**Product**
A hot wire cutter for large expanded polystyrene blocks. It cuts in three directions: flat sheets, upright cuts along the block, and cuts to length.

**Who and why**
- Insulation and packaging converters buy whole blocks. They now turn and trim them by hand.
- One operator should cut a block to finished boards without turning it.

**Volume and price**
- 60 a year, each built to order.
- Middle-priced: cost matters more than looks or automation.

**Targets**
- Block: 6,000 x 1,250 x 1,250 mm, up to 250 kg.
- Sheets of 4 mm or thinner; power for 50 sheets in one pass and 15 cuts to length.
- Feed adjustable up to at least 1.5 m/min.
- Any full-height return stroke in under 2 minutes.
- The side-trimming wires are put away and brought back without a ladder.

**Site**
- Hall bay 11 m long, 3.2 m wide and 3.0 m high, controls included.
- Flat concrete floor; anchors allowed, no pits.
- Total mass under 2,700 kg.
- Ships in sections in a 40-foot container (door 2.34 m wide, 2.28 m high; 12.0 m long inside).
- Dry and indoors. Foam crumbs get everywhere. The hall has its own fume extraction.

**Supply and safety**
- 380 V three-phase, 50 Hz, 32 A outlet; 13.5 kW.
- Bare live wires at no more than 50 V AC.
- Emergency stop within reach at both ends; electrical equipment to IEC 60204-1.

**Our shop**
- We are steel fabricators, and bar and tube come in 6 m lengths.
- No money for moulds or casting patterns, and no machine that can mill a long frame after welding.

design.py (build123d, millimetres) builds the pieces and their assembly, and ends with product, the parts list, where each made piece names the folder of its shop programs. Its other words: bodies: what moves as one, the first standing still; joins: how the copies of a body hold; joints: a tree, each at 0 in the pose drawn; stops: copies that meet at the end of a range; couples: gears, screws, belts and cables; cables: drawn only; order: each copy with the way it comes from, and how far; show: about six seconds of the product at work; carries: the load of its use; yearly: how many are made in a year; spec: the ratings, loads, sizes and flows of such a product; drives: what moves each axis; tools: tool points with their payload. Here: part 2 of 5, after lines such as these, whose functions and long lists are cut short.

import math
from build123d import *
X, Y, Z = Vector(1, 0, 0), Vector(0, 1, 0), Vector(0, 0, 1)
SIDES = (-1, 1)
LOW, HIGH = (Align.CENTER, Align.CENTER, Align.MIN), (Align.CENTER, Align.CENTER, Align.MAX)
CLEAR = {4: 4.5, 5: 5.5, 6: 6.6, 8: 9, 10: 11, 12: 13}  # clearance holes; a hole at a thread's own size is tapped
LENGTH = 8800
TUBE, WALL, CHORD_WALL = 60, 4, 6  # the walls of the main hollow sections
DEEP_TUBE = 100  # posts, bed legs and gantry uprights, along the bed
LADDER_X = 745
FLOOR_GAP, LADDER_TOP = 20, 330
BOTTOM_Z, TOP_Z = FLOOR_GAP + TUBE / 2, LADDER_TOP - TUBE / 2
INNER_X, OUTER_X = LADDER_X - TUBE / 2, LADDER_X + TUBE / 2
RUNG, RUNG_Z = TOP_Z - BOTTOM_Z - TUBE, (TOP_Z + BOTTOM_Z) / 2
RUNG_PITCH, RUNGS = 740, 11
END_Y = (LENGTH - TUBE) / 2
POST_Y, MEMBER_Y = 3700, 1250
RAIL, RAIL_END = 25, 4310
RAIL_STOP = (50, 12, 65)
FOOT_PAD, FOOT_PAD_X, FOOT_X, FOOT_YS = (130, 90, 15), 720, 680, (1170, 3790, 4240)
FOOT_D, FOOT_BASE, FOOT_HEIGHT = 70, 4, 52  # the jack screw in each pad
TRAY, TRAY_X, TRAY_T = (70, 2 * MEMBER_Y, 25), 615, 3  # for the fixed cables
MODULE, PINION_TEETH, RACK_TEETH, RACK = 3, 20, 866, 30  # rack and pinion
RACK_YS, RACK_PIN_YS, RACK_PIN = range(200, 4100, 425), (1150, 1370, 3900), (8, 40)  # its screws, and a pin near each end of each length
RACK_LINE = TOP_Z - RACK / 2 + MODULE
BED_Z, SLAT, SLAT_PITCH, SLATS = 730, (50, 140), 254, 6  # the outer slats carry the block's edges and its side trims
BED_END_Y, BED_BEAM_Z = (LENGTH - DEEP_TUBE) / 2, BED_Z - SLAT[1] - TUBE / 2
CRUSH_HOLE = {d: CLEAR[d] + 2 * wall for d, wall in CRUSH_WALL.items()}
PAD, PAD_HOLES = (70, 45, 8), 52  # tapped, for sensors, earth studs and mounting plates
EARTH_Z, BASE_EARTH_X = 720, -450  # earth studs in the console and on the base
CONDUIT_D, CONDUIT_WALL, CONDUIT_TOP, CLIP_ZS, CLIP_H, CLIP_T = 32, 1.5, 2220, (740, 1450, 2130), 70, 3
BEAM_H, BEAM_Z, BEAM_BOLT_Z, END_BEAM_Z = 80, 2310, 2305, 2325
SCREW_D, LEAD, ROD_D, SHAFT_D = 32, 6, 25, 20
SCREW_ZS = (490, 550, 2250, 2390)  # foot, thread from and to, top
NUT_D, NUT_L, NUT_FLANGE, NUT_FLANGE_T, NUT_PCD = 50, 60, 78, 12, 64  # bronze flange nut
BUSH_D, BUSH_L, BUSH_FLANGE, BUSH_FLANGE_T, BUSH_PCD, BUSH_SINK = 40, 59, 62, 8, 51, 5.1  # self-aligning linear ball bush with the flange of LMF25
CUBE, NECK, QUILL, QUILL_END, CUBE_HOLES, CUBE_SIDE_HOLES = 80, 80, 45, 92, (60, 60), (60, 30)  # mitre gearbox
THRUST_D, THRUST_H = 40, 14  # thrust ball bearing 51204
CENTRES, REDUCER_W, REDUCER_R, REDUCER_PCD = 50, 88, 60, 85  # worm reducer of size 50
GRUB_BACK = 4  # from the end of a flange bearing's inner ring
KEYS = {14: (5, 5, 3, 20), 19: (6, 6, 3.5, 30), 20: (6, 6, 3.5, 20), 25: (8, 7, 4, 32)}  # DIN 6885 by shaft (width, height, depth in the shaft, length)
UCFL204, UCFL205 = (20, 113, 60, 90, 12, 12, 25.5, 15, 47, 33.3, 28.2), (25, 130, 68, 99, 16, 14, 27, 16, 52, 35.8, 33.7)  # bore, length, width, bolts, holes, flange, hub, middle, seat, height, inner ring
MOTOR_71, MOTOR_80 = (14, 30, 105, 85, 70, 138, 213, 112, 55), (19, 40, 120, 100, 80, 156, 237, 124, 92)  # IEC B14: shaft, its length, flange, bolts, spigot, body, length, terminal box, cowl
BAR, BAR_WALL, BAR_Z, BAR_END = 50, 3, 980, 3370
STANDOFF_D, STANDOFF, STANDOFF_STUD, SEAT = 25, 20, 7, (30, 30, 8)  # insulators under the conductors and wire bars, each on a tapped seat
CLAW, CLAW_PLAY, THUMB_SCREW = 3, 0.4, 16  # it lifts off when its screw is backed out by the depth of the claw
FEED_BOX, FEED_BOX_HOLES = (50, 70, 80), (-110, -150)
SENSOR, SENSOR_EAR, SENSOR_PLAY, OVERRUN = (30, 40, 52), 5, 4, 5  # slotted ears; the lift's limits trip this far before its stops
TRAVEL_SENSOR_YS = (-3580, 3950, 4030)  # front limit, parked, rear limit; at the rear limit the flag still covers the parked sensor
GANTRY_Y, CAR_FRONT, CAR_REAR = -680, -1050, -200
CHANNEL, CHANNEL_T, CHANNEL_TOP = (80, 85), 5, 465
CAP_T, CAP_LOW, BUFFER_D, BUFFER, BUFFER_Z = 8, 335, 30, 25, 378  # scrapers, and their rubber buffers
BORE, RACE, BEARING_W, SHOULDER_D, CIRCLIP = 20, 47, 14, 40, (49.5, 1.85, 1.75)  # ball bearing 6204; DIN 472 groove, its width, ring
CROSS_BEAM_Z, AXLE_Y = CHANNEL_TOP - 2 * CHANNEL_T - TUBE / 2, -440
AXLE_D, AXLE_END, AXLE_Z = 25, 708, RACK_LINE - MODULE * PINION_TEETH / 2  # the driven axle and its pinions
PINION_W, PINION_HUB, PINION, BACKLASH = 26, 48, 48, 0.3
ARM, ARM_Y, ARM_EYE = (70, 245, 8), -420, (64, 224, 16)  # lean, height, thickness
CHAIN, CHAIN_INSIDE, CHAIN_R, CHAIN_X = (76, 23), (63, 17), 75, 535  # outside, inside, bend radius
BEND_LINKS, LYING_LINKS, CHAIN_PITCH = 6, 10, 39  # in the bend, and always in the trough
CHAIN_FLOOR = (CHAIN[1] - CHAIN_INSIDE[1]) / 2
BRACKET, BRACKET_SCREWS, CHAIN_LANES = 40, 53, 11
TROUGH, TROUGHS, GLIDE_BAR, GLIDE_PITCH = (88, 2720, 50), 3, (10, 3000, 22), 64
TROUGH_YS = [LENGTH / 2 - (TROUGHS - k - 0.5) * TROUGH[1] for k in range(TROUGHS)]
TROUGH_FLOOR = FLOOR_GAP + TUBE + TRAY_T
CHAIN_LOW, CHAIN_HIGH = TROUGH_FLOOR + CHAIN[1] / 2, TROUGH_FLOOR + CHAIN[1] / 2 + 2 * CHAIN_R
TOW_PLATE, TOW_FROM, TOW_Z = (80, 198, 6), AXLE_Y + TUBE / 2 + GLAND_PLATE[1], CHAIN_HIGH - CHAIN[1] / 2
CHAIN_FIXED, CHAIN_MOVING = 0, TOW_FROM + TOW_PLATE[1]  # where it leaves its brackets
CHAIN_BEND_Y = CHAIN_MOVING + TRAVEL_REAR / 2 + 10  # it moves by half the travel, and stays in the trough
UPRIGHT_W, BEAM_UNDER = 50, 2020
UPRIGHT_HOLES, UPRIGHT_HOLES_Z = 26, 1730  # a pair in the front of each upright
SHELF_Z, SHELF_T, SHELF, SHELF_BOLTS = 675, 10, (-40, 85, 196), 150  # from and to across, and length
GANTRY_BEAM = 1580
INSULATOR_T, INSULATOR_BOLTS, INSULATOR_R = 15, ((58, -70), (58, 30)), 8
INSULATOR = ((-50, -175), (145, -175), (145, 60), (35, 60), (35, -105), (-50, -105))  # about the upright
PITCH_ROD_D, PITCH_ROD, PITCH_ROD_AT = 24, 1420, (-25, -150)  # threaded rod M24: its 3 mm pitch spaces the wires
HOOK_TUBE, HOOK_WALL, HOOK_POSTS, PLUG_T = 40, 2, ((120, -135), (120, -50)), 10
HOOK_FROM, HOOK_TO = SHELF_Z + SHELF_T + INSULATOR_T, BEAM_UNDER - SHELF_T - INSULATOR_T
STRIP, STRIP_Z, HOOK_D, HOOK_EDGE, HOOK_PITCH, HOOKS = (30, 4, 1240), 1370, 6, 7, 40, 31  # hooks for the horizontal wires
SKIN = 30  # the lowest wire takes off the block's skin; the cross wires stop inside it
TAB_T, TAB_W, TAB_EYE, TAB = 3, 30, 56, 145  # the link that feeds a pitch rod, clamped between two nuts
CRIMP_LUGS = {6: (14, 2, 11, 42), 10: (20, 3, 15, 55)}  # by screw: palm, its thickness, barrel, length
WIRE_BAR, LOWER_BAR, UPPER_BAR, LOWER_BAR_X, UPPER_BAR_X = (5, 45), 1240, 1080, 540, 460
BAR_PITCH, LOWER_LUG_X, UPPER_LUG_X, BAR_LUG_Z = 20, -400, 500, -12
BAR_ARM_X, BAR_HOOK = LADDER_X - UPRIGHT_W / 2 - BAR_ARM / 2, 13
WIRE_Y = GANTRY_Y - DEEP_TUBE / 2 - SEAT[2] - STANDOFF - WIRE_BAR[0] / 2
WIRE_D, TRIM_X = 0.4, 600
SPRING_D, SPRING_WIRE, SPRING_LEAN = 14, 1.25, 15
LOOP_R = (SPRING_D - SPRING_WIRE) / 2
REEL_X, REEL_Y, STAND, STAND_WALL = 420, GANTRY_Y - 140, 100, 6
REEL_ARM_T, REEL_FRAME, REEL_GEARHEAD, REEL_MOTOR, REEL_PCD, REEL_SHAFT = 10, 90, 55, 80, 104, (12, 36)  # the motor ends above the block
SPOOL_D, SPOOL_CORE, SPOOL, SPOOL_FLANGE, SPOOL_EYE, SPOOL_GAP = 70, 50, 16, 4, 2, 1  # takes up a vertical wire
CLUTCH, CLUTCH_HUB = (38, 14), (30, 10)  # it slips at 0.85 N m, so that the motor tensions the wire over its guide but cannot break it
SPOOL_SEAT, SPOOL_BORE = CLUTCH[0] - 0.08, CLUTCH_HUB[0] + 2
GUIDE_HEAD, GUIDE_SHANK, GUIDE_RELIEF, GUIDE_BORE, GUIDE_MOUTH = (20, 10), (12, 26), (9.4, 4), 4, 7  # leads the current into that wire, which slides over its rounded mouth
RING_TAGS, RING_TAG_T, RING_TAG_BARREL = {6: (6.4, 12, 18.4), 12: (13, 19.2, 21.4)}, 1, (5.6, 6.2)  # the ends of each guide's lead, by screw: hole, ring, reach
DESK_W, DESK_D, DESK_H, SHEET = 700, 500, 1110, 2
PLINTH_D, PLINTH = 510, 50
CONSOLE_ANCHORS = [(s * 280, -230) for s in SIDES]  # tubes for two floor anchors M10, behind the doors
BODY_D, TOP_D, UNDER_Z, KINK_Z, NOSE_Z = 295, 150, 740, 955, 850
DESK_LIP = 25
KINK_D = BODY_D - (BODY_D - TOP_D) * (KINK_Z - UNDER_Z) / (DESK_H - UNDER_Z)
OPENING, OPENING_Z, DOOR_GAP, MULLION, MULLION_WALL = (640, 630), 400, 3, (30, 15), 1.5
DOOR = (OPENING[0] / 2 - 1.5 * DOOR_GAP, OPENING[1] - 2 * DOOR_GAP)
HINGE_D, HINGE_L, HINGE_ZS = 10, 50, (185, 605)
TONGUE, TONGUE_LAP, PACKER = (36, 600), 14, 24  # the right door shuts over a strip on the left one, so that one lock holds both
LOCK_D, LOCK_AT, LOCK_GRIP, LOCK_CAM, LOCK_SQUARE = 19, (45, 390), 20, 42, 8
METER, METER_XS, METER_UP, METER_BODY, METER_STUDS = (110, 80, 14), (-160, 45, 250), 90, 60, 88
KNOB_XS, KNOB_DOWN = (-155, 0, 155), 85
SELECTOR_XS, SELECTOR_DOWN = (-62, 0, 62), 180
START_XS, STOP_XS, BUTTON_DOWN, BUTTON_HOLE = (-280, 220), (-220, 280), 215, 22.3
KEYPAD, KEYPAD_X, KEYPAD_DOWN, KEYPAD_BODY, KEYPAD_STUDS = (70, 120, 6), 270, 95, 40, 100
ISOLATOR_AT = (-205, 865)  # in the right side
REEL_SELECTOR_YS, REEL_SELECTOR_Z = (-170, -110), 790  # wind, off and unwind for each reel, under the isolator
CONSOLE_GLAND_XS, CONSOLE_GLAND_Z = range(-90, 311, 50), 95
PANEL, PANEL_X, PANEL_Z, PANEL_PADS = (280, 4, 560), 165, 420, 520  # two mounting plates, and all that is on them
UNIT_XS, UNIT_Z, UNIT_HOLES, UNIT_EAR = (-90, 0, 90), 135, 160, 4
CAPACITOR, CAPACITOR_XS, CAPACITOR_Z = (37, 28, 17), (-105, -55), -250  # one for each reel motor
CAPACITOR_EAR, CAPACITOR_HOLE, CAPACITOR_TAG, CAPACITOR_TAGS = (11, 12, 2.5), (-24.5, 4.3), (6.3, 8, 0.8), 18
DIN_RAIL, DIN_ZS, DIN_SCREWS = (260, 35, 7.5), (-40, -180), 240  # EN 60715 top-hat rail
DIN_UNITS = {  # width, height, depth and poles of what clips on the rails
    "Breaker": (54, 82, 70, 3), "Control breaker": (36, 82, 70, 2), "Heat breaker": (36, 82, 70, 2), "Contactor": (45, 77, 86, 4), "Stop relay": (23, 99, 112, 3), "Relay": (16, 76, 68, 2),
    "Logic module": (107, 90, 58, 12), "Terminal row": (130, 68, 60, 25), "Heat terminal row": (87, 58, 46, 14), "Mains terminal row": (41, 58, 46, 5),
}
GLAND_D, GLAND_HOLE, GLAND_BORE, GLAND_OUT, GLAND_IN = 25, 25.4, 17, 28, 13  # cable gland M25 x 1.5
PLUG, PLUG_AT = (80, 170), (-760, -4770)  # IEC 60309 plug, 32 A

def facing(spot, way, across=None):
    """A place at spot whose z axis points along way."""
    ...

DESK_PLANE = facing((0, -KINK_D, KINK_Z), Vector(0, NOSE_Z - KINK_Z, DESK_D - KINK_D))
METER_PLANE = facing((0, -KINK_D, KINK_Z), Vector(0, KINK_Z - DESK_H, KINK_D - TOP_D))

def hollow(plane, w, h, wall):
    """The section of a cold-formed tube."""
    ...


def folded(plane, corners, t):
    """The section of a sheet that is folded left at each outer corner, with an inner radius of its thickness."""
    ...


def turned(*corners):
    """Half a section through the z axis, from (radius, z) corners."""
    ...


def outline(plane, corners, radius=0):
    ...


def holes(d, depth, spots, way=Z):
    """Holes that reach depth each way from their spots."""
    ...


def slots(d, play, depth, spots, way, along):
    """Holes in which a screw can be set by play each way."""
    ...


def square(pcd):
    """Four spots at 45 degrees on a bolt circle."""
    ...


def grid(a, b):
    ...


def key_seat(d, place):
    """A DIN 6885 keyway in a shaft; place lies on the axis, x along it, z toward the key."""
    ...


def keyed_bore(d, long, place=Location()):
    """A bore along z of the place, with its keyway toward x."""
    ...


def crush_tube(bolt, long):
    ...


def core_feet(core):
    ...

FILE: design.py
def make_pinion():
    pitch, angle = MODULE * PINION_TEETH / 2, math.radians(20)
    base, root, tip = pitch * math.cos(angle), pitch - 1.25 * MODULE, pitch + MODULE
    involute = lambda a: math.tan(a) - a
    half = lambda r: (math.pi * MODULE / 2 - BACKLASH) / (2 * pitch) + involute(angle) - involute(math.acos(min(base / r, 1)))
    flank = lambda r, s: (r * math.cos(half(r)), s * r * math.sin(half(r)))
    with BuildSketch() as tooth:
        with BuildLine():
            for s in SIDES:
                Line(flank(root - 1, s), flank(base, s))
                Spline(*[flank(base + (tip - base) * (k / 5) ** 1.5, s) for k in range(6)])
            Line(flank(root - 1, -1), flank(root - 1, 1))
            ThreePointArc(flank(tip, -1), (tip, 0), flank(tip, 1))
        make_face()
    with BuildPart() as pinion:
        with BuildSketch():
            Circle(root)
            with PolarLocations(0, PINION_TEETH):
                add(tooth.sketch)
        extrude(amount=PINION_W)
        Cylinder(PINION_HUB / 2, PINION, align=LOW)
        keyed_bore(AXLE_D, 2 * PINION)
        holes(8, PINION_HUB / 2, [(0, PINION_HUB / 2, (PINION + PINION_W) / 2)], Y)
    return pinion.part


# ---- Portal


def make_gantry_upright():
    with BuildPart() as upright:
        extrude(hollow(Plane.XY, UPRIGHT_W, DEEP_TUBE, BAR_WALL), amount=BEAM_UNDER - SHELF_Z - 2 * SHELF_T)
        holes(CLEAR[6], 2 * BAR_WALL, [(s * UPRIGHT_HOLES / 2, -DEEP_TUBE / 2, UPRIGHT_HOLES_Z - SHELF_Z - SHELF_T) for s in SIDES], Y)
    return upright.part


def make_shelf():
    with BuildPart() as shelf:
        with Locations(((SHELF[0] + SHELF[1]) / 2, 0)):
            Box(SHELF[1] - SHELF[0], SHELF[2], SHELF_T)
        fillet(shelf.edges().filter_by(Axis.Z), 8)
        holes(CLEAR[12], SHELF_T, [(0, s * SHELF_BOLTS / 2, 0) for s in SIDES])
        holes(10, SHELF_T, INSULATOR_BOLTS)
    return shelf.part


def make_gantry_beam():
    with BuildPart() as beam:
        extrude(hollow(Plane.YZ, DEEP_TUBE, UPRIGHT_W, WALL), amount=GANTRY_BEAM / 2, both=True)
    return beam.part


def make_reel_stand():
    with BuildPart() as stand:
        extrude(hollow(Plane.YZ, TUBE, BEAM_H, STAND_WALL), amount=STAND / 2, both=True)
        holes(6, 2 * STAND_WALL, [(s * STAND / 3, 0, BEAM_H / 2) for s in SIDES])
    return stand.part


def make_insulator_plate():
    with BuildPart() as plate:
        extrude(outline(Plane.XY, INSULATOR, INSULATOR_R), amount=INSULATOR_T / 2, both=True)
        holes(CLEAR[10], INSULATOR_T, [*INSULATOR_BOLTS, *HOOK_POSTS])
        holes(PITCH_ROD_D + 0.5, INSULATOR_T, [PITCH_ROD_AT])
    return plate.part


def make_hook_post():
    with BuildPart() as post:
        extrude(hollow(Plane.XY, HOOK_TUBE, HOOK_TUBE, HOOK_WALL), amount=(HOOK_TO - HOOK_FROM) / 2 - PLUG_T, both=True)
    return post.part


def make_post_plug():
    with BuildPart() as plug:
        with BuildSketch():
            RectangleRounded(HOOK_TUBE, HOOK_TUBE, 2 * HOOK_WALL)
        extrude(amount=PLUG_T / 2, both=True)
        holes(10, PLUG_T, [(0, 0, 0)])
    return plug.part


def make_hook_strip():
    with BuildPart() as strip:
        Box(*STRIP)
        holes(HOOK_D, STRIP[1], [(HOOK_EDGE - STRIP[0] / 2, 0, BED_Z + SKIN - STRIP_Z + k * HOOK_PITCH) for k in range(HOOKS)], Y)
    return strip.part


def make_feed_link():
    with BuildPart() as link:
        with BuildSketch():
            Circle(TAB_EYE / 2)
            with Locations((TAB / 2, 0)):
                SlotCenterToCenter(TAB, TAB_W)
        extrude(amount=TAB_T / 2, both=True)
        holes(PITCH_ROD_D + 0.5, TAB_T, [(0, 0)])
        holes(CLEAR[10], TAB_T, [(TAB, 0)])
    return link.part


def wire_bar(long, screw_x, lug_x):
    t, h = WIRE_BAR
    with BuildPart() as bar:
        with Locations((0, 0, BAR_HOOK + HOOK_EDGE)):
            Box(long, t, h, align=HIGH)
        holes(CLEAR[6], t, [(s * screw_x, 0, 0) for s in SIDES] + [(lug_x, 0, BAR_LUG_Z)], Y)
        holes(HOOK_D, t, [(x, 0, BAR_HOOK) for x in range(BAR_PITCH - long // 2, long // 2, BAR_PITCH)], Y)
    return bar.part


def make_lower_wire_bar():
    return wire_bar(LOWER_BAR, LOWER_BAR_X, LOWER_LUG_X)


def make_upper_wire_bar():
    return wire_bar(UPPER_BAR, UPPER_BAR_X, UPPER_LUG_X)


def make_reel_arm():
    gx, gy, back = TRIM_X - REEL_X, WIRE_Y - REEL_Y, GANTRY_Y - REEL_Y  # about the reel's axis
    with BuildPart() as arm:
        extrude(outline(Plane.XY, [(-55, -55), (55, -55), (gx + 25, gy - 20), (gx + 25, gy + 20), (55, back + 30), (-55, back + 30)], 12), amount=REEL_ARM_T / 2, both=True)
        holes(CLEAR[6], REEL_ARM_T, square(REEL_PCD) + [(s * STAND / 3, back) for s in SIDES])
        holes(REEL_SHAFT[0] + 4, REEL_ARM_T, [(0, 0)])
        holes(GUIDE_SHANK[0] + 0.5, REEL_ARM_T, [(gx, gy)])
    return arm.part


def spool_seat():
    """The bore that is pressed onto the clutch, up to a shoulder."""
    r = SPOOL_SEAT / 2
    return [(r + 0.5, 0), (r, 0.5), (r, CLUTCH[1]), (SPOOL_BORE / 2, CLUTCH[1]), (SPOOL_BORE / 2, SPOOL)]


def make_spool():
    r, core = SPOOL_D / 2, SPOOL_CORE / 2
    with BuildPart() as spool:
        revolve(turned(*spool_seat(), (r, SPOOL), (r, SPOOL - SPOOL_FLANGE), (core, SPOOL - SPOOL_FLANGE), (core, SPOOL_FLANGE), (r, SPOOL_FLANGE), (r, 0)), Axis.Z)
        holes(SPOOL_EYE, SPOOL_FLANGE, [(core + 4, 0, SPOOL)])  # takes the wire's end
    return spool.part


def make_wire_guide():
    (head, h), (m, long), (neck, wide), r = GUIDE_HEAD, GUIDE_SHANK, GUIDE_RELIEF, GUIDE_BORE / 2
    with BuildPart() as guide:
        revolve(turned((r, -long), (m / 2 - 1.2, -long), (m / 2, 1.2 - long), (m / 2, -wide), (neck / 2, -wide), (neck / 2, 0), (head / 2, 0), (head / 2, h), (r, h)), Axis.Z)
        fillet(guide.edges().filter_by(GeomType.CIRCLE).group_by(Axis.Z)[-1].sort_by(SortBy.RADIUS)[0], GUIDE_MOUTH)
    return guide.part


# ---- Console


def make_plinth():
    with BuildPart() as plinth:
        extrude(folded(Plane.YZ, [(-SHEET, PLINTH), (-PLINTH_D, PLINTH), (-PLINTH_D, 0)], SHEET), amount=DESK_W / 2 - SHEET, both=True)
        holes(CRUSH_HOLE[10], 2 * SHEET, [(x, y, PLINTH) for x, y in CONSOLE_ANCHORS])
    return plinth.part


def make_anchor_tube():
    return crush_tube(10, PLINTH)


def make_plinth_end():
    with BuildPart() as end:
        Box(SHEET, PLINTH_D, PLINTH, align=(Align.CENTER, Align.MAX, Align.MIN))
    return end.part


def make_left_side():
    with BuildPart() as side:
        extrude(outline(Plane.YZ, [(0, PLINTH), (0, DESK_H), (-TOP_D, DESK_H), (-BODY_D, UNDER_Z), (-BODY_D, PLINTH)]), amount=SHEET / 2, both=True)
    return side.part


def make_right_side():
    with BuildPart() as side:
        add(make_left_side())
        holes(BUTTON_HOLE, SHEET, [(0, *ISOLATOR_AT)] + [(0, y, REEL_SELECTOR_Z) for y in REEL_SELECTOR_YS], X)
        with BuildSketch(Plane.YZ):  # air for the inverters
            with Locations((-BODY_D / 2, 200), (-BODY_D / 3, 930)), GridLocations(0, 20, 1, 6):
                SlotOverall(140, 6)
        extrude(amount=SHEET, both=True, mode=Mode.SUBTRACT)
    return side.part


def make_hood():
    with BuildPart() as hood:
        extrude(folded(Plane.YZ, [(0, 0), (0, DESK_H), (-TOP_D, DESK_H), (-KINK_D, KINK_Z)], SHEET), amount=DESK_W / 2 - SHEET, both=True)
        holes(GLAND_HOLE, SHEET, [(x, 0, CONSOLE_GLAND_Z) for x in CONSOLE_GLAND_XS], Y)
        with BuildSketch(Plane(METER_PLANE)):
            with Locations(*[(x, METER_UP) for x in METER_XS]):
                Circle(METER_BODY / 2 + 0.5)
                with GridLocations(METER_STUDS, 0, 2, 1):
                    Circle(CLEAR[4] / 2)
        extrude(amount=-SHEET, mode=Mode.SUBTRACT)
    return hood.part


def make_desk():
    with BuildPart() as desk:
        extrude(folded(Plane.YZ, [(-KINK_D, KINK_Z), (-DESK_D, NOSE_Z), (-DESK_D, UNDER_Z), (DESK_LIP - DESK_D, UNDER_Z)], SHEET), amount=DESK_W / 2 - SHEET, both=True)
        with BuildSketch(Plane(DESK_PLANE)):
            with Locations(*[(x, -SELECTOR_DOWN) for x in SELECTOR_XS], *[(x, -BUTTON_DOWN) for x in START_XS + STOP_XS]):
                Circle(BUTTON_HOLE / 2)
            with Locations(*[(x, -KNOB_DOWN) for x in KNOB_XS]):
                Circle(10.5 / 2)
            with Locations(*[(s * KEYPAD_X, -KEYPAD_DOWN) for s in SIDES]):
                Circle(KEYPAD_BODY / 2 + 0.5)
                with GridLocations(0, KEYPAD_STUDS, 1, 2):
                    Circle(CLEAR[4] / 2)
        extrude(amount=-SHEET, mode=Mode.SUBTRACT)
    return desk.part


def make_desk_floor():
    with BuildPart() as floor:
        Box(DESK_W - 2 * SHEET, DESK_D - DESK_LIP - BODY_D + SHEET, SHEET, align=(Align.CENTER, Align.MAX, Align.MIN))
    return floor.part


def make_desk_cheek():
    with BuildPart() as cheek:
        extrude(outline(Plane.YZ, [(-KINK_D, KINK_Z), (-DESK_D, NOSE_Z), (-DESK_D, UNDER_Z), (-BODY_D, UNDER_Z)]), amount=SHEET / 2, both=True)
    return cheek.part


def make_door_frame():
    with BuildPart() as frame:
        with BuildSketch(Plane.XZ):
            with Locations((0, (PLINTH + UNDER_Z) / 2)):
                Rectangle(DESK_W - 2 * SHEET, UNDER_Z - PLINTH)
            with Locations((0, OPENING_Z)):
                RectangleRounded(*OPENING, 3, mode=Mode.SUBTRACT)
        extrude(amount=-SHEET)
    return frame.part


def make_mullion():
    with BuildPart() as mullion:
        extrude(hollow(Plane.XY, *MULLION, MULLION_WALL), amount=UNDER_Z - PLINTH)
    return mullion.part


def make_mullion_packer():
    with BuildPart() as packer:
        Box(MULLION[0], SHEET, PACKER)
    return packer.part


def make_door_tongue():
    with BuildPart() as tongue:
        Box(TONGUE[0], SHEET, TONGUE[1])
        fillet(tongue.edges().filter_by(Axis.Y), 3)
    return tongue.part


def make_left_door():
    with BuildPart() as door:
        with BuildSketch(Plane.XZ):
            RectangleRounded(*DOOR, 3)
        extrude(amount=-SHEET)
    return door.part


def make_right_door():
    with BuildPart() as door:
        add(make_left_door())
        with BuildSketch(Plane.XZ):  # the lock's barrel has two flats
            with Locations((LOCK_AT[0] - (DOOR[0] + DOOR_GAP) / 2, LOCK_AT[1] - OPENING_Z)):
                Circle(LOCK_D / 2 + 0.15)
                Rectangle(2 * LOCK_D, 16.3, mode=Mode.INTERSECT)
        extrude(amount=-SHEET, mode=Mode.SUBTRACT)
    return door.part


def make_mounting_plate():
    with BuildPart() as plate:
        Box(*PANEL, align=(Align.CENTER, Align.MIN, Align.CENTER))
        fillet(plate.edges().filter_by(Axis.Y), 4)
        holes(CLEAR[5], PANEL[1], [(x, 0, z) for x, z in grid(PAD_HOLES, PANEL_PADS)], Y)
        holes(4, PANEL[1], [(x, 0, UNIT_Z + s * UNIT_HOLES / 2) for x in UNIT_XS for s in SIDES] + [(s * DIN_SCREWS / 2, 0, z) for z in DIN_ZS for s in SIDES], Y)
        holes(4, PANEL[1], [(x + CAPACITOR_HOLE[0], 0, CAPACITOR_Z) for x in CAPACITOR_XS], Y)
    return plate.part


# ---- Bought parts, to their catalogue sizes

HEXAGON = {4: (7, 2.8, 3.2), 5: (8, 3.5, 4.7), 6: (10, 4, 5.2), 8: (13, 5.3, 6.8), 10: (16, 6.4, 8.4), 12: (18, 7.5, 10.8), 16: (24, 10, 14.8), 20: (30, 12.5, 18), 24: (36, 15, 21.5)}  # across flats, head, nut
WASHER = {6: (6.4, 12, 1.6), 8: (8.4, 16, 1.6), 10: (10.5, 20, 2), 12: (13, 24, 2.5), 20: (21, 37, 3), 24: (25, 44, 4)}  # bore, outside, thickness
CONICAL = {10: (10.5, 23, 2.5), 24: (25, 56, 6)}  # DIN 6796 washers, as they lie when tightened flat
SOCKET = {5: (8.5, 4), 6: (10, 5), 8: (13, 6)}  # head, key


def hexagon(flats, z=0):
    with BuildSketch(Plane.XY.offset(z)) as shape:
        RegularPolygon(flats / 2, 6, major_radius=False)
    return shape.sketch


def make_bolt(d, long):
    with BuildPart() as bolt:
        extrude(hexagon(HEXAGON[d][0]), amount=HEXAGON[d][1])
        Cylinder(d / 2, long, align=HIGH)
    return bolt.part


def make_screw(d, long):
    with BuildPart() as screw:
        Cylinder(SOCKET[d][0] / 2, d, align=LOW)
        Cylinder(d / 2, long, align=HIGH)
        extrude(hexagon(SOCKET[d][1], d), amount=-0.55 * d, mode=Mode.SUBTRACT)
    return screw.part


def make_pan_screw(long):
    with BuildPart() as screw:
        Cylinder(4, 3.1, align=LOW)
        fillet(screw.edges().group_by(Axis.Z)[-1], 1.5)
        Cylinder(2, long, align=HIGH)
    return screw.part


def make_set_screw(d, long):
    with BuildPart() as screw:
        Cylinder(d / 2, long, align=HIGH)
        chamfer(screw.edges().group_by(Axis.Z)[0], 0.6)
        extrude(hexagon(d / 2), amount=-d / 2, mode=Mode.SUBTRACT)
    return screw.part


def make_nut(d, high=None, flats=None, collar=0):
    flats, high = flats or HEXAGON[d][0], high or HEXAGON[d][2]
    with BuildPart() as nut:
        extrude(hexagon(flats), amount=high)
        if collar:
            Cylinder(0.46 * flats, high + collar, align=LOW)
        holes(d, 2 * high, [(0, 0, 0)])
    return nut.part


def make_ring(bore, outside, high):
    with BuildPart() as ring:
        Cylinder(outside / 2, high, align=LOW)
        holes(bore, high, [(0, 0, 0)])
    return ring.part


def make_key(d):
    w, h, _, long = KEYS[d]
    with BuildPart() as key:
        with BuildSketch():
            SlotOverall(long, w)
        extrude(amount=h)
    return key.part


def make_circlip():
    with BuildPart() as clip:
        with BuildSketch():
            Circle(CIRCLIP[0] / 2)
            with Locations((1, 0)):
                Circle(CIRCLIP[0] / 2 - 3.4, mode=Mode.SUBTRACT)
            with Locations((CIRCLIP[0] / 2, 0)):
                Rectangle(16, 14, mode=Mode.SUBTRACT)
        extrude(amount=CIRCLIP[2])
    return clip.part


def make_levelling_foot():
    with BuildPart() as foot:
        Cylinder(FOOT_D / 2, FOOT_BASE, align=LOW)
        Cylinder(8, FOOT_HEIGHT - 10, align=LOW)
        extrude(hexagon(10, FOOT_HEIGHT - 10), amount=10)
    return foot.part


def make_rack():
    """z = 0 is the pitch line, and the teeth point down."""
    # Three lengths, butted in pitch, then screwed and pinned one by one, are drawn as one run
    pitch, lean, root = math.pi * MODULE, math.tan(math.radians(20)), 1.25 * MODULE
    first, back = AXLE_Y % pitch - RACK_TEETH * pitch / 2, RACK - MODULE
    last = first + RACK_TEETH * pitch
    teeth = [(first + (k + 0.5) * pitch + s * (pitch / 4 + z * lean), z) for k in range(RACK_TEETH) for s, z in ((-1, root), (-1, -MODULE), (1, -MODULE), (1, root))]
    edge = Wire.make_polygon([(-RACK / 2, y, z) for y, z in [(first, back), (first, root), *teeth, (last, root), (last, back)]])
    bores = [Wire.make_circle(d / 2, Plane((-RACK / 2, s * y, TOP_Z - RACK_LINE), z_dir=X)) for d, ys in ((CLEAR[6], RACK_YS), (RACK_PIN[0], RACK_PIN_YS)) for y in ys for s in SIDES]
    with BuildPart() as rack:
        extrude(Face(edge, bores), amount=RACK, dir=X, clean=False)
    return rack.part


def make_spring_pin():
    d, long = RACK_PIN
    with BuildPart() as pin:
        Cylinder(d / 2, long, align=HIGH)
        chamfer(pin.edges().filter_by(GeomType.CIRCLE), 0.6)
        holes(d - 3, long, [(0, 0, 0)])
        Box(d, 1, long, align=(Align.MIN, Align.CENTER, Align.MAX), mode=Mode.SUBTRACT)
    return pin.part


def make_chain_bend():
    """The half turn of the energy chain about x, toward +y, and the links that lie before it."""
    (w, h), inner, lying = CHAIN, CHAIN_INSIDE[0], LYING_LINKS * CHAIN_PITCH
    with BuildPart() as bend:
        with BuildSketch(Plane.YZ.offset(-w / 2)):
            Circle(CHAIN_R + h / 2)
            Circle(CHAIN_R - h / 2, mode=Mode.SUBTRACT)
            Rectangle(2 * CHAIN_R, 3 * CHAIN_R, align=(Align.MIN, Align.CENTER), mode=Mode.INTERSECT)
            with Locations((-lying / 2, -CHAIN_R)):
                Rectangle(lying, h)
        extrude(amount=w)
        with BuildSketch(Plane.YZ.offset(-inner / 2)):  # between the side bands only the links' cross bars stay
            Rectangle(2 * lying, 3 * CHAIN_R)
            for s in SIDES:
                radius = CHAIN_R + s * (CHAIN_INSIDE[1] / 2 + 1)
                with PolarLocations(radius, BEND_LINKS, 90 / BEND_LINKS - 90, 180):
                    Rectangle(2, 12, mode=Mode.SUBTRACT)
                with Locations((-lying / 2, -radius)), GridLocations(CHAIN_PITCH, 0, LYING_LINKS, 1):
                    Rectangle(12, 2, mode=Mode.SUBTRACT)
        extrude(amount=inner, mode=Mode.SUBTRACT)
    return bend.part


def make_chain_bracket():
    """The chain leaves it at the origin, toward +y."""
    (w, h), back = CHAIN, (Align.CENTER, Align.MAX, Align.MIN)
    with BuildPart() as bracket:
        Box(w, BRACKET, h, align=back)
        with Locations((0, 0, CHAIN_FLOOR)):
            Box(CHAIN_INSIDE[0], BRACKET, h, align=back, mode=Mode.SUBTRACT)
        holes(8, w, [(0, -h / 2, h / 2)], X)  # for the first link's pins
        holes(CLEAR[5], CHAIN_FLOOR, [(s * BRACKET_SCREWS / 2, -BRACKET / 2, 0) for s in SIDES])
    return bracket.part


def make_flange_housing(size):
    _, long, wide, bolts, hole, flange, hub, middle, seat, _, _ = size
    ear = (long - bolts) / 2
    lean = math.asin((wide / 2 - ear) / (bolts / 2))
    with BuildPart() as housing:
        with BuildSketch():
            Circle(wide / 2)
            with GridLocations(bolts, 0, 2, 1):
                Circle(ear)
            for s in SIDES:
                Polygon(*[(s * (x + r * math.sin(lean)), s * t * r * math.cos(lean)) for x, r, t in ((0, wide / 2, -1), (bolts / 2, ear, -1), (bolts / 2, ear, 1), (0, wide / 2, 1))], align=None)
        extrude(amount=flange)
        with Locations((0, 0, flange)):
            Cone(wide / 2 - 1, 0.46 * wide, hub - flange, align=LOW)
        with Locations(facing((0, 0, (flange + hub) / 2), Y)):
            Cylinder(3, wide / 2 + 6, align=LOW)  # grease nipple
        holes(seat - 6, hub, [(0, 0, 0)])
        holes(seat, 8.5, [(0, 0, middle)])
        holes(hole, flange, [(s * bolts / 2, 0, 0) for s in SIDES])
    return housing.part


def make_insert_outer(size):
    with BuildPart() as ring:
        with Locations((0, 0, size[7])):
            Cylinder(size[8] / 2, 17)
        holes(size[10] + 0.1, size[9], [(0, 0, 0)])
        holes(size[10] + 6.1, 3.05, [(0, 0, size[7])])  # the balls' track
    return ring.part


def make_insert_inner(size):
    with BuildPart() as ring:
        with Locations((0, 0, size[9])):
            Cylinder(size[10] / 2, size[9] - 2, align=HIGH)
        with Locations((0, 0, size[7])):
            Cylinder(size[10] / 2 + 3, 6)  # the row of balls
        holes(size[0], size[9], [(0, 0, 0)])
        holes(6, size[0] / 2, [(0, size[0] / 2, size[9] - GRUB_BACK)], Y)
    return ring.part


def make_motor_housing(size):
    d, _, flange, _, spigot, body, long, top, cowl = size
    front, back = -0.19 * body - 12, cowl - long
    with BuildPart() as housing:
        with BuildSketch(Plane.XY.offset(front)):
            Circle(0.44 * body)
            with PolarLocations(0.45 * body, 28):
                Rectangle(0.098 * body, 3)
        extrude(amount=back - front)
        with Locations((0, 0, front)):
            Cylinder(0.48 * body, 0.1 * body, align=HIGH)
            Cylinder(flange / 2, -front, align=LOW)
        Cylinder(spigot / 2, 3, align=LOW)
        with Locations((0, top, front - 52)):
            Box(90, top - 0.4 * body, 90, align=(Align.CENTER, Align.MAX, Align.CENTER))  # terminal box
        with Locations(facing((45, top - 22, front - 52), X)):
            Cylinder(11, 16, align=LOW)  # its gland
        holes(d + 0.1, long, [(0, 0, 0)])
        holes(0.5 * body + 1, 32, [(0, 0, (front + back) / 2)])  # the stator's bore
    return housing.part


def make_motor_cowl(size):
    body, long, cowl = size[5], size[6], size[8]
    with BuildPart() as hood:
        with Locations((0, 0, -long)):
            Cylinder(body / 2, cowl, align=LOW)
        fillet(hood.edges().group_by(Axis.Z)[0], 12)
        with Locations((0, 0, 8 - long)):
            Cylinder(0.47 * body, cowl, align=LOW, mode=Mode.SUBTRACT)
        with PolarLocations(0.24 * body, 12):
            Box(0.26 * body, 8, 3 * long, mode=Mode.SUBTRACT)  # air grille
    return hood.part


def make_motor_rotor(size):
    d, out, _, _, _, body, long, _, cowl = size
    w, h, depth, key = KEYS[d]
    with BuildPart() as rotor:
        with Locations((0, 0, out)):
            Cylinder(d / 2, out + long - 14, align=HIGH)
        with Locations((d / 2 - depth + h / 2, 0, out / 2)):
            Box(h, w, key)
        with Locations((0, 0, (cowl - long - 0.19 * body - 12) / 2)):
            Cylinder(0.25 * body, 60)
        with Locations((0, 0, 26 - long)):
            Cylinder(0.1 * body, 24)
            with PolarLocations(0.22 * body, 7):
                Box(0.28 * body, 3, 24)  # fan
    return rotor.part


def make_motor_brake():
    with BuildPart() as brake:
        with Locations((0, 0, MOTOR_80[8] - MOTOR_80[6])):
            Cylinder(51, 46, align=HIGH)
        holes(MOTOR_80[0] + 1, MOTOR_80[6], [(0, 0, 0)])
    return brake.part


def make_reducer_housing(motor, reach):
    """Output along y at the origin; the worm stands at x = CENTRES, under the motor's flange at z = reach."""
    with BuildPart() as housing:
        with BuildSketch(Plane.XZ):
            RectangleRounded(2 * REDUCER_R, 2 * REDUCER_R, 14)
        extrude(amount=REDUCER_W / 2, both=True)
        with Locations((CENTRES, 0, -REDUCER_R)):
            Cylinder(27, REDUCER_R + reach, align=LOW)
        with Locations((CENTRES, 0, reach)):
            Cylinder(motor[2] / 2, 8, align=HIGH)
        holes(84, 25, [(0, 0, 0)], Y)
        holes(40.1, REDUCER_W, [(0, 0, 0)], Y)
        holes(20.1, REDUCER_R - 6, [(CENTRES, 0, 0)])
        holes(32.1, reach - 34, [(CENTRES, 0, reach)])
        holes(motor[4], 4, [(CENTRES, 0, reach)])
        with Locations(*[(CENTRES + x, y, reach - 8) for x, y in square(motor[3])]):
            Cylinder(5, 6, align=HIGH)  # the motor's flange screws
        holes(8, 14, [(x, s * REDUCER_W / 2, z) for x, z in square(REDUCER_PCD) for s in SIDES], Y)
    return housing.part


def make_reducer_worm(motor, reach):
    with BuildPart() as worm:
        revolve(turned((0, 7 - REDUCER_R), (10, 7 - REDUCER_R), (10, 35), (16, 35), (16, reach - 5), (0, reach - 5)), Axis.Z)
        keyed_bore(motor[0], 2 * motor[1] + 2, Pos(0, 0, reach))
    return worm.part


def make_reducer_wheel(d):
    with BuildPart() as wheel:
        Cylinder(20, REDUCER_W - 2)
        Cylinder(23, 49.9)
        Cylinder(CENTRES - 10.5, 24)
        keyed_bore(d, REDUCER_W)
    return wheel.part


def make_bevel_housing():
    """Hollow output along z; the input quill lies in the neck, along x."""
    with BuildPart() as housing:
        Box(CUBE, CUBE, CUBE)
        fillet(housing.edges().filter_by(Axis.Z), 3)
        with Locations(facing((0, 0, 0), X)):
            Cylinder(27, NECK, align=LOW)
            Cylinder(16.05, NECK, align=LOW, mode=Mode.SUBTRACT)
        holes(38.2, 1.15, [(NECK - 5.05, 0, 0)], X)
        Box(52, 52, 54, mode=Mode.SUBTRACT)
        holes(30.1, CUBE, [(0, 0, 0)])
        holes(8, 12, [(x, y, s * CUBE / 2) for x, y in grid(*CUBE_HOLES) for s in SIDES])
        holes(8, 12, [(x, s * CUBE / 2, z) for x, z in grid(*CUBE_SIDE_HOLES) for s in SIDES], Y)
    return housing.part


def make_bevel_wheel():
    with BuildPart() as wheel:
        revolve(turned((0, 3 - CUBE / 2), (SHAFT_D / 2 - 1, 3 - CUBE / 2), (SHAFT_D / 2 + 1, 1 - CUBE / 2), (15, 1 - CUBE / 2), (15, -26.9), (18, -26.9), (18, -25), (15, -25), (15, 17), (16.5, 17), (24.5, 25), (24.5, 26.9), (15, 26.9), (15, CUBE / 2 - 1),
                       (SHAFT_D / 2 + 1, CUBE / 2 - 1), (SHAFT_D / 2 - 1, CUBE / 2 - 3), (0, CUBE / 2 - 3)), Axis.Z)
        keyed_bore(SHAFT_D, CUBE)
    return wheel.part


def make_bevel_pinion():
    with BuildPart() as pinion:
        revolve(turned((0, 17), (16.5, 17), (24.5, 25), (24.5, 25.9), (16, 25.9), (16, NECK - 6.1), (19, NECK - 6.1), (19, NECK - 4), (16, NECK - 4), (16, QUILL_END), (0, QUILL_END)), Axis.Z)
        keyed_bore(SHAFT_D, 2 * (QUILL_END - QUILL), Pos(0, 0, QUILL_END))
        holes(6, 10, [(0, 16, QUILL_END - 6)], Y)
    return pinion.part


def make_lead_screw():
    (foot, low, high, top), r = SCREW_ZS, SHAFT_D / 2
    with BuildPart() as screw:
        revolve(turned((0, foot), (r - 1, foot), (r, foot + 1), (r, low), (SCREW_D / 2, low), (SCREW_D / 2, high), (r, high), (r, top - 1), (r - 1, top), (0, top)), Axis.Z)
        key_seat(SHAFT_D, facing((0, 0, BEAM_Z), X, Z))
    return screw.part


def make_lead_nut():
    with BuildPart() as nut:
        Cylinder(NUT_FLANGE / 2, NUT_FLANGE_T, align=HIGH)
        Cylinder(NUT_D / 2, NUT_L, align=HIGH)
        holes(SCREW_D + 0.1, NUT_L, [(0, 0, 0)])
        holes(CLEAR[6], NUT_FLANGE_T, square(NUT_PCD))
    return nut.part

def make_ball_bush():
    with BuildPart() as bush:
        Cylinder(BUSH_FLANGE / 2, BUSH_FLANGE_T, align=HIGH)
        Cylinder(BUSH_D / 2, BUSH_L - BUSH_FLANGE_T, align=LOW)
        chamfer(bush.edges().group_by(Axis.Z)[-1], 0.8)
        holes(ROD_D + 0.02, BUSH_L, [(0, 0, 0)])
        with Locations(*[facing((x, y, -BUSH_FLANGE_T), -Z) for x, y in square(BUSH_PCD)]):
            CounterBoreHole(CLEAR[5] / 2, 4.5, BUSH_SINK, BUSH_FLANGE_T)
    return bush.part


def make_thrust_washer(bore):
    with BuildPart() as washer:
        Cylinder(THRUST_D / 2, 4.8, align=LOW)
        holes(bore, THRUST_H, [(0, 0, 0)])
        with Locations((0, 0, THRUST_H / 2 + 0.08)):
            Torus(15, 4.1, mode=Mode.SUBTRACT)
    return washer.part


def make_thrust_balls():
    with BuildPart() as cage:
        Cylinder(19.6, 2.8)
        holes(SHAFT_D + 0.8, 3, [(0, 0, 0)])
        with PolarLocations(15, 10):
            Sphere(4)
    return cage.part


def make_buffer():
    with BuildPart() as buffer:
        Cylinder(BUFFER_D / 2, BUFFER, align=LOW)
        fillet(buffer.edges().group_by(Axis.Z)[-1], 4)
        Cylinder(4, 10, align=HIGH)
    return buffer.part


def make_standoff():
    with BuildPart() as standoff:
        extrude(hexagon(STANDOFF_D - 3), amount=STANDOFF)
        Cylinder(3, STANDOFF_STUD, align=HIGH)
        holes(6, 12, [(0, 0, STANDOFF)])
    return standoff.part


def make_thumb_screw():
    with BuildPart() as screw:
        revolve(turned((0, -THUMB_SCREW), (1.6, -THUMB_SCREW), (2, 0.4 - THUMB_SCREW), (2, 0), (4, 0), (4, 6), (8, 6), (8, 9.5), (0, 9.5)), Axis.Z)
    return screw.part


def make_spring(coil):
    """Along x from the middle of one loop; the loops lie flat."""
    with BuildPart() as spring:
        with Locations((coil / 2 + LOOP_R, 0, 0)):
            Cylinder(SPRING_D / 2, coil, rotation=(0, 90, 0))  # the coils
            Cylinder(SPRING_D / 2 - SPRING_WIRE, coil, rotation=(0, 90, 0), mode=Mode.SUBTRACT)
            with GridLocations(coil, 0, 2, 1):
                Box(1.8, 2 * LOOP_R, 1.8)  # the last turn crosses to the loop
        with Locations((0, 0, 0), (coil + 2 * LOOP_R, 0, 0)):
            Torus(LOOP_R, SPRING_WIRE / 2)
    return spring.part


def make_eye_bolt(long):
    with BuildPart() as bolt:
        Cylinder(12.5, 8, align=LOW)
        Cylinder(5, long, align=HIGH)
        with Locations((0, 0, 22.5)):
            Torus(17.5, 5, rotation=(90, 0, 0))
    return bolt.part


def make_sensor():
    with BuildPart() as sensor:
        Box(*SENSOR, align=LOW)
        fillet(sensor.edges().filter_by(Axis.Z), 3)
        Box(PAD[0], 20, SENSOR_EAR, align=LOW)
        slots(CLEAR[5], SENSOR_PLAY, SENSOR_EAR, [(s * PAD_HOLES / 2, 0, 0) for s in SIDES], Z, X)
    return sensor.part


def make_feed_box():
    with BuildPart() as box:
        Box(*FEED_BOX, align=(Align.MAX, Align.CENTER, Align.CENTER))
        fillet(box.edges().filter_by(Axis.X), 6)
        holes(5, 10, [(0, 0, z - sum(FEED_BOX_HOLES) / 2) for z in FEED_BOX_HOLES], X)
    return box.part


def make_transformer_core(core):
    w, d, h = core
    with BuildPart() as iron:
        Box(w, d + 80, 4, align=LOW)
        Box(w, d, h, align=LOW)
        with Locations((0, 0, h / 2)), GridLocations(w / 2, 0, 2, 1):
            Box(w / 6, d, 0.6 * h, mode=Mode.SUBTRACT)
        with Locations((0, 0, h)):
            Box(0.8 * w, 30, 20, align=LOW)  # terminals
        holes(CLEAR[8], 4, core_feet(core))
    return iron.part


def make_transformer_coil(core):
    w, d, h = core
    with BuildPart() as coil:
        with BuildSketch(Plane.XY.offset(h / 2)):
            RectangleRounded(2 * w / 3 - 4, d + w / 3 - 4, w / 6 - 4)
            Rectangle(w / 3, d, mode=Mode.SUBTRACT)
        extrude(amount=0.3 * h - 2, both=True)
    return coil.part


def make_reel_motor():
    with BuildPart() as motor:
        with BuildSketch():
            RectangleRounded(REEL_FRAME, REEL_FRAME, 6)
        extrude(amount=-REEL_GEARHEAD)
        Cylinder(REEL_FRAME / 2 - 2, REEL_GEARHEAD + REEL_MOTOR, align=HIGH)
        fillet(motor.edges().group_by(Axis.Z)[0], 6)
        holes(6, 14, square(REEL_PCD))
        holes(REEL_SHAFT[0] + 0.1, 41, [(0, 0, 0)])
    return motor.part


def make_reel_shaft():
    d, long = REEL_SHAFT
    with BuildPart() as shaft:
        Cylinder(d / 2 - 0.01, long, align=LOW)
        Cylinder(d / 2, 40, align=HIGH)
        with Locations((0, d - 1, long)):
            Box(d, d, 16, align=HIGH, mode=Mode.SUBTRACT)  # flat for the set screw
    return shaft.part


def make_clutch_housing():
    d, h = CLUTCH
    with BuildPart() as housing:
        Cylinder(d / 2, h, align=LOW)
        chamfer(housing.edges().group_by(Axis.Z)[-1], 0.5)
        holes(20.1, h, [(0, 0, 0)])
        holes(d - 5.9, 2.05, [(0, 0, h / 2)])  # the friction plates' room
    return housing.part


def make_clutch_hub():
    (d, h), (hub, collar) = CLUTCH, CLUTCH_HUB
    with BuildPart() as sleeve:
        Cylinder(10, SPOOL, align=LOW)
        with Locations((0, 0, h / 2)):
            Cylinder(d / 2 - 3, 4)  # the friction plates and their springs
        with Locations((0, 0, SPOOL)):
            Cylinder(hub / 2, collar, align=LOW)
        holes(REEL_SHAFT[0], SPOOL + collar, [(0, 0, 0)])
        holes(5, hub / 2, [(0, hub / 2, SPOOL + collar / 2)], Y)
    return sleeve.part


def make_gland():
    with BuildPart() as gland:
        extrude(hexagon(30), amount=7)
        Cylinder(14.5, GLAND_OUT, align=LOW)
        fillet(gland.edges().group_by(Axis.Z)[-1], 4)
        Cylinder(GLAND_D / 2, GLAND_IN, align=HIGH)
        holes(GLAND_BORE, 30, [(0, 0, 0)])
    return gland.part


def make_operator(*head):
    """The front of a 22 mm switch: bezel, head (diameter and height of each step) and threaded barrel."""
    with BuildPart() as operator:
        Cylinder(29.5 / 2, 9, align=LOW)
        chamfer(operator.edges().group_by(Axis.Z)[-1], 1.5)
        Cylinder(11, 14, align=HIGH)
        z = 9
        for d, h in head:
            with Locations((0, 0, z)):
                if isinstance(d, tuple):
                    Box(*d, h, align=LOW)
                else:
                    Cylinder(d / 2, h, align=LOW)
            z += h
        fillet(operator.faces().sort_by(Axis.Z)[-1].edges(), 2)
    return operator.part


def make_contact_block(w, d, h):
    with BuildPart() as block:
        Cylinder(14.5, 16, align=HIGH)
        with Locations((0, 0, -16)):
            Box(w, d, h, align=HIGH)
        holes(22, 14, [(0, 0, 0)])
    return block.part


def make_meter():
    w, h, t = METER
    with BuildPart() as meter:
        Box(w, h, t, align=LOW)
        with Locations((0, 0.19 * h, t - 5)):
            Box(w - 4, 0.58 * h, 3, align=LOW, mode=Mode.SUBTRACT)
            Box(w - 8, 0.58 * h - 4, 5, align=LOW, mode=Mode.SUBTRACT)
        with Locations((0, -0.3 * h, t)):
            Cylinder(4, 3)  # zero screw
        Cylinder(METER_BODY / 2, 40, align=HIGH)
        with GridLocations(METER_STUDS, 0, 2, 1):
            Cylinder(2, 10, align=HIGH)
    return meter.part


def make_meter_window():
    w, h, t = METER
    with BuildPart() as window:
        with Locations((0, 0.19 * h, t - 5)):
            Box(w - 4, 0.58 * h, 3, align=LOW)
        with Locations((0, -0.3 * h, t - 2)), PolarLocations(0.65 * h, 11, 50, 88):
            Box(7, 0.8, 1, mode=Mode.SUBTRACT)  # scale
    return window.part


def make_keypad():
    with BuildPart() as keypad:
        Box(*KEYPAD, align=LOW)
        fillet(keypad.edges().filter_by(Axis.Z), 4)
        with Locations((0, 35, KEYPAD[2])):
            Box(50, 22, 1, mode=Mode.SUBTRACT)  # display
        with Locations((0, 8, KEYPAD[2])), GridLocations(18, 0, 3, 1):
            Box(12, 9, 2)  # keys
        Cylinder(KEYPAD_BODY / 2, 18, align=HIGH)
        with GridLocations(0, KEYPAD_STUDS, 1, 2):
            Cylinder(2, 10, align=HIGH)
    return keypad.part


def make_keypad_knob():
    with BuildPart() as knob:
        with Locations((0, -25, KEYPAD[2])):
            Cone(9, 8, 14, align=LOW)
    return knob.part


def make_potentiometer():
    with BuildPart() as pot:
        Cylinder(14, 18, align=HIGH)
        Cylinder(5, 8, align=LOW)
        Cylinder(3, 28, align=LOW)
    return pot.part


def make_knob():
    with BuildPart() as knob:
        Cylinder(20, 5, align=LOW)
        Cylinder(9, 26, align=LOW)
        with BuildSketch(Plane.XY.offset(20)):
            Circle(21)
            with PolarLocations(25, 7):
                Circle(7, mode=Mode.SUBTRACT)
        extrude(amount=12)
        holes(6, 20, [(0, 0, 0)])
    return knob.part


def make_hinge_half(upper):
    with BuildPart() as half:
        Cylinder(HINGE_D / 2, HINGE_L / 2, align=LOW if upper else HIGH)
        fillet(half.edges().group_by(Axis.Z)[-1 if upper else 0], 3.6)
        if upper:
            holes(6.1, 19, [(0, 0, 0)])
        else:
            Cylinder(3, 18, align=LOW)
    return half.part


def make_lock_barrel():
    with BuildPart() as barrel:
        Cylinder(LOCK_D / 2, LOCK_GRIP, align=HIGH)
        Box(LOCK_D, 16, 50, mode=Mode.INTERSECT)
        Cylinder(11.5, 2.5, align=LOW)
        holes(13.1, 30, [(0, 0, 0)])
        holes(15.1, 2, [(0, 0, 2.5)])
    return barrel.part


def make_lock_plug():
    with BuildPart() as plug:
        with Locations((0, 0, 2.5)):
            Cylinder(6.5, LOCK_GRIP + 2.6, align=HIGH)
            Cylinder(7.5, 1.95, align=HIGH)
            Box(LOCK_SQUARE, LOCK_SQUARE, LOCK_GRIP + 4.5, align=HIGH)
            Box(2.3, 8, 20, mode=Mode.SUBTRACT)  # keyway
        holes(4, 9, [(0, 0, -LOCK_GRIP - 2)])
    return plug.part


def make_lock_cam():
    with BuildPart() as cam:
        with BuildSketch(Plane.XY.offset(-LOCK_GRIP - 0.1)):
            with Locations((8 - (LOCK_CAM + 8) / 2, 0)):
                SlotOverall(LOCK_CAM + 8, 16)
            Rectangle(LOCK_SQUARE, LOCK_SQUARE, mode=Mode.SUBTRACT)
        extrude(amount=-2)
    return cam.part


def make_grommet():
    r, t = ARM_EYE[2] / 2 + 0.25, ARM[2] / 2  # squeezed by the hole
    with BuildPart() as grommet:
        revolve(turned((5.5, -t - 2), (r - 1, -t - 2), (r, -t), (r, t), (r + 2, t), (r + 2, t + 2), (5.5, t + 2)), Axis.Z)
    return grommet.part


def make_conduit_bush():
    r, bore = CONDUIT_D / 2, CONDUIT_D / 2 - CONDUIT_WALL + 0.25  # squeezed by the tube
    with BuildPart() as bush:
        revolve(turned((7, 3), (r, 3), (r, 0), (bore, 0), (bore, -14), (bore - 1.5, -14), (bore - 1.5, 0), (7, 0)), Axis.Z)
    return bush.part


def make_earth_tag():
    with BuildPart() as tag:
        with BuildSketch():
            with Locations((0, -8)):
                SlotOverall(26, 10, rotation=90)
            Circle(2.65, mode=Mode.SUBTRACT)
        extrude(amount=0.8)
        with Locations(facing((0, -12, 3.5), -Y)):
            Cylinder(3.2, 10, align=LOW)
    return tag.part


def make_crimp_lug(d):
    palm, t, barrel, long = CRIMP_LUGS[d]
    with BuildPart() as lug:
        with BuildSketch():
            with Locations((0, -palm / 2)):
                SlotCenterToCenter(palm, palm, rotation=90)
            Circle(d / 2 + 0.25, mode=Mode.SUBTRACT)
        extrude(amount=t)
        with Locations(facing((0, -long, barrel / 2 + 0.2), Y)):
            Cylinder(barrel / 2, long - palm, align=LOW)
    return lug.part


def make_ring_tag(d):
    (hole, ring, reach), (barrel, long) = RING_TAGS[d], RING_TAG_BARREL
    with BuildPart() as tag:
        with BuildSketch():
            Circle(ring / 2)
            Rectangle(reach, barrel - 1, align=(Align.MIN, Align.CENTER))
            Circle(hole / 2, mode=Mode.SUBTRACT)
        extrude(amount=RING_TAG_T)
        with Locations(facing((reach, 0, barrel / 2 + 0.2), -X)):
            Cylinder(barrel / 2, long, align=LOW)
    return tag.part


def make_capacitor():
    w, h, deep = CAPACITOR
    with BuildPart() as capacitor:
        Box(w, h, deep, align=LOW)
        fillet(capacitor.edges().filter_by(Axis.Y).group_by(Axis.Z)[-1], 1)
        with Locations((-w / 2, 0)):
            Box(*CAPACITOR_EAR, align=(Align.MAX, Align.CENTER, Align.MIN))
        with Locations((0, -h / 2, deep / 2)), GridLocations(CAPACITOR_TAGS, 0, 2, 1):
            Box(*CAPACITOR_TAG, align=(Align.CENTER, Align.MAX, Align.CENTER))
        holes(CAPACITOR_HOLE[1], deep, [(CAPACITOR_HOLE[0], 0, 0)])
    return capacitor.part


def make_mains_plug():
    r, long = PLUG[0] / 2, PLUG[1]
    with BuildPart() as plug:
        revolve(turned((0, 0), (14, 0), (17, 30), (r - 6, 60), (r - 6, long - 55), (r, long - 55), (r, long - 45), (31.5, long - 45), (31.5, long), (28.5, long), (28.5, long - 45), (0, long - 45)), Axis.Z)
        with Locations((0, 0, long - 45)), PolarLocations(15, 5):
            Cylinder(3, 40, align=LOW)
    return plug.part


def make_panel_unit(w, h, deep, fins):
    """A drive, regulator or supply that hangs on two screws; with fins, its back is a heat sink."""
    with BuildPart() as unit:
        Box(w, h, deep, align=LOW)
        fillet(unit.edges().filter_by(Axis.Z), 3)
        Box(24, UNIT_HOLES + 14, UNIT_EAR, align=LOW)
        if fins:
            with Locations((0, 0, 8)), GridLocations(w / 8, 0, 7, 1):
                Box(w / 12, h, fins, align=LOW, mode=Mode.SUBTRACT)
        with Locations((0, -h / 2, deep)):
            Box(w - 12, 40, 30, mode=Mode.SUBTRACT)  # terminal recess
        holes(CLEAR[4], UNIT_EAR, [(0, s * UNIT_HOLES / 2, 0) for s in SIDES])
    return unit.part


def make_din_rail():
    long, w, h = DIN_RAIL
    half = [(13.5, 0), (13.5, h - 1), (w / 2, h - 1), (w / 2, h), (12.5, h), (12.5, 1)]
    with BuildPart() as rail:
        extrude(outline(Plane.YZ, half + [(-y, z) for y, z in half[::-1]]), amount=long / 2, both=True)
        holes(CLEAR[4], 2, [(s * DIN_SCREWS / 2, 0, 0) for s in SIDES])
    return rail.part


def make_din_unit(w, h, deep, poles):
    """A breaker, contactor, relay or row of terminals that clips over the rail's lips."""
    with BuildPart() as unit:
        with Locations((0, 0, -3)):
            Box(w, h, 0.7 * deep, align=LOW)
            Box(w, 45, deep, align=LOW)
        Box(w, DIN_RAIL[1], 1, align=HIGH, mode=Mode.SUBTRACT)
        Box(w, DIN_RAIL[1] - 2, 3, align=HIGH, mode=Mode.SUBTRACT)
        with Locations((0, 0, 0.7 * deep - 3)), GridLocations(w / poles, (h + 45) / 2, poles, 2):
            Cylinder(min(3, 0.3 * w / poles), 12, mode=Mode.SUBTRACT)  # terminal screws
    return unit.part


def make_pitch_rod():
    with BuildPart() as rod:
        Cylinder(PITCH_ROD_D / 2, PITCH_ROD, align=HIGH)
        chamfer(rod.edges().filter_by(GeomType.CIRCLE), 1.5)
    return rod.part


# ---- Where each copy stands, and with what it moves

PLACES, BODIES, JOINS, WHERE = {}, {"frame": []}, [], {}
CORNERS = [(sx, sy) for sx in SIDES for sy in SIDES]
CORNER_NAMES = ("near front", "near rear", "far front", "far rear")
TURNED_OVER = {(1, 1): Rot(0, 0, 0), (-1, -1): Rot(0, 0, 180), (-1, 1): Rot(0, 180, 0), (1, -1): Rot(180, 0, 0)}


def place(piece, spots, body="frame"):
    """Adds copies of a piece, and gives their names. body: one name, or one for each equal share of the copies."""
    known, bodies, names = PLACES.setdefault(piece, []), [body] if isinstance(body, str) else body, []
    for k, spot in enumerate(spots):
        known.append(spot)
        names.append(f"{piece}-{len(known)}")
        WHERE[names[-1]] = spot
        BODIES.setdefault(bodies[k * len(bodies) // len(spots)], []).append(names[-1])
    return names


def quad(x, y, z):
    """At the four corners, turned over as needed."""
    return [Pos(sx * x, sy * y, z) * TURNED_OVER[sx, sy] for sx, sy in CORNERS]


def upright_quad(x, y, z):
    return [Pos(sx * x, sy * y, z) * TURNED_OVER[sy, sy] for sx, sy in CORNERS]


def pair(x, y, z):
    return [Pos(s * x, y, z) * TURNED_OVER[s, 1] for s in SIDES]


def on(parents, spots, z=0, flip=False):
    """Places at the spots (x, y) in each parent's plane, z above it."""
    return [(WHERE[p] if isinstance(p, str) else p) * Pos(x, y, z) * Rot(180 * flip, 0, 0) for p in parents for x, y in spots]


def join(these, those, how="weld"):
    """Joins each of these to the nearest of those."""
    JOINS.extend([a, min(those, key=lambda b: (WHERE[a].position - WHERE[b].position).length), how] for a in these)


def half(names, s):
    """The copies on the near (-1) or far (1) side."""
    return [n for n in names if WHERE[n].position.X * s > 0]


def flange_bearing(name, spots, fixed, turning):
    """Housings, outer rings, inner rings and their grub screws."""
    size = {"UCFL204": UCFL204, "UCFL205": UCFL205}[name]
    rings = place(f"{name} inner ring", spots, turning)
    return place(f"{name} housing", spots, fixed), place(f"{name} outer ring", spots, fixed), rings, set_screws(rings, "Set screw M6x6", size[0] / 2 + 6, [size[9] - GRUB_BACK], turning)


def glands(spots, wall, body="frame"):
    return place("Cable gland", spots, body), place("Gland nut", on(spots, [(0, 0)], -wall, True), body)


def wheel_set(piece, spot, fixed, turning):
    """A wheel on two bearings, with its pin through two cheeks; z of the spot points to the pin's head."""
    at, cheek = lambda z, flip=False: on([spot], [(0, 0)], z, flip), CHANNEL[0] / 2
    names = dict(wheel=place(piece, [spot], turning), outer=place("Ball bearing outer ring", at(-BEARING_W) + at(0), turning), inner=place("Ball bearing inner ring", at(-BEARING_W) + at(0), fixed),
                 clip=place("Circlip", at(BEARING_W + 0.05), turning), spacers=place("Wheel spacer", at(BEARING_W) + at(-BEARING_W, True), fixed), pin=place("Wheel pin", at(cheek), fixed),
                 washer=place("Washer M20", at(-cheek, True), fixed), nut=place("Lock nut M20", at(-cheek - WASHER[20][2], True), fixed))
    join(names["outer"], names["wheel"], "press")
    join(names["clip"], names["wheel"], "snap")
    return names


def geared_motor(name, spot, reach, spin, output, fixed, turning):
    flange = spot * Pos(CENTRES, 0, reach) * Rot(180, 0, 0)
    return (place(f"{name} reducer", [spot], fixed) + place(f"{name} worm", [spot * Pos(CENTRES, 0, 0)], f"{name.lower()} rotor") + place(f"{name} worm wheel", [facing(spot.position, output, Z)], turning)
            + place(f"{name} motor", [flange * Rot(0, 0, spin)], fixed) + place(f"{name} cowl", [flange], fixed) + place(f"{name} rotor", [flange], f"{name.lower()} rotor"))


def keys(shafts, d, seats, body):
    w, h = KEYS[d][:2]
    names = place(f"Key {w}x{h}", on(shafts, [(x, 0) for x in seats], d / 2 - KEYS[d][2]), body)
    return names


def set_screws(hubs, piece, reach, zs, body):
    return place(piece, [WHERE[hub] * facing((0, reach, z), Y) for hub in hubs for z in zs], body)


def lugged(spots, wall, screw, body):
    """Crimp lugs that point along -y of their spots, each with a screw through the wall and a nut."""
    return place("Crimp lug M6", spots, body), place(screw, on(spots, [(0, 0)], -wall, True), body), place("Nut M6", on(spots, [(0, 0)], CRIMP_LUGS[6][1]), body)


def rail_row(rail, *kinds):
    """Units clipped side by side on a DIN rail, from left to right."""
    widths = [DIN_UNITS[kind][0] + 1 for kind in kinds]
    return [place(kind, on([rail], [(sum(widths[:k]) + (widths[k] - sum(widths)) / 2, 0)], DIN_RAIL[2]))[0] for k, kind in enumerate(kinds)]


def hooked(hole, thick, way, lean=0):
    """A spring whose loop hangs in a hole through y, and which pulls along way."""
    middle = Vector(hole) + way * (HOOK_D / 2 + math.sqrt((LOOP_R - SPRING_WIRE / 2) ** 2 - thick**2 / 4) - 0.02)
    return facing(middle, way.cross(Y), way) * Rot(0, 0, lean)


# Base
bottom_chords = place("Bottom chord", quad(LADDER_X, LENGTH / 4, BOTTOM_Z))
top_chords = place("Top chord", quad(LADDER_X, LENGTH / 4, TOP_Z))
rungs = place("Ladder upright", [Pos(s * LADDER_X, (k - RUNGS // 2) * RUNG_PITCH, RUNG_Z) for s in SIDES for k in range(RUNGS)])
ladder_ends = place("Ladder end", upright_quad(LADDER_X, END_Y, RUNG_Z))
members = place("Cross member", [Pos(0, s * y, BOTTOM_Z) for y in (MEMBER_Y, POST_Y) for s in SIDES])
end_members = place("End member", [Pos(0, s * BED_END_Y, BOTTOM_Z) for s in SIDES])
rails = place("Rail", upright_quad(LADDER_X, RAIL_END / 2, LADDER_TOP + RAIL / 2))
rail_stops = place("Rail stop", upright_quad(LADDER_X, RAIL_END + RAIL_STOP[1] / 2, LADDER_TOP))
foot_pads = place("Foot pad", [spot for y in FOOT_YS for spot in quad(FOOT_PAD_X, y, FLOOR_GAP - FOOT_PAD[2] / 2)])
feet = place("Levelling foot", [spot for y in FOOT_YS for spot in upright_quad(FOOT_X, y, 0)])
foot_nuts = place("Thin nut M16", on(feet, [(0, 0)], FLOOR_GAP))
trays = place("Cable tray", [Pos(TRAY_X, k * TRAY[1], FLOOR_GAP + TUBE) for k in (-1, 0, 1)])
troughs = place("Chain trough", [Pos(CHAIN_X, y, FLOOR_GAP + TUBE) for y in TROUGH_YS])
glide_bars = place("Glide bar", [Pos(CHAIN_X + s * GLIDE_PITCH / 2, CHAIN_FIXED - BRACKET - 2 - GLIDE_BAR[1] / 2, TROUGH_FLOOR) for s in SIDES])
chain_brackets = place("Chain bracket", [Pos(CHAIN_X, CHAIN_FIXED, TROUGH_FLOOR), Pos(CHAIN_X, CHAIN_MOVING, TOW_Z)], ["frame", "gantry"])
BRACKET_PAIR = [(s * BRACKET_SCREWS / 2, -BRACKET / 2) for s in SIDES]
trough_screws = place("Screw M5x16", on(chain_brackets[:1], BRACKET_PAIR, CHAIN_FLOOR))
trough_nuts = place("Nut M5", on(chain_brackets[:1], BRACKET_PAIR, -TRAY_T, True))
chain_bend = place("Energy chain", [Pos(CHAIN_X, CHAIN_BEND_Y, CHAIN_LOW + CHAIN_R)], "chain bend")
travel_pads = place("Tapped pad", [Pos(OUTER_X + PAD[0] / 2, y, TOP_Z + 10) for y in TRAVEL_SENSOR_YS])
base_earth = place("Tapped pad", [Pos(BASE_EARTH_X, -BED_END_Y, FLOOR_GAP + TUBE)])
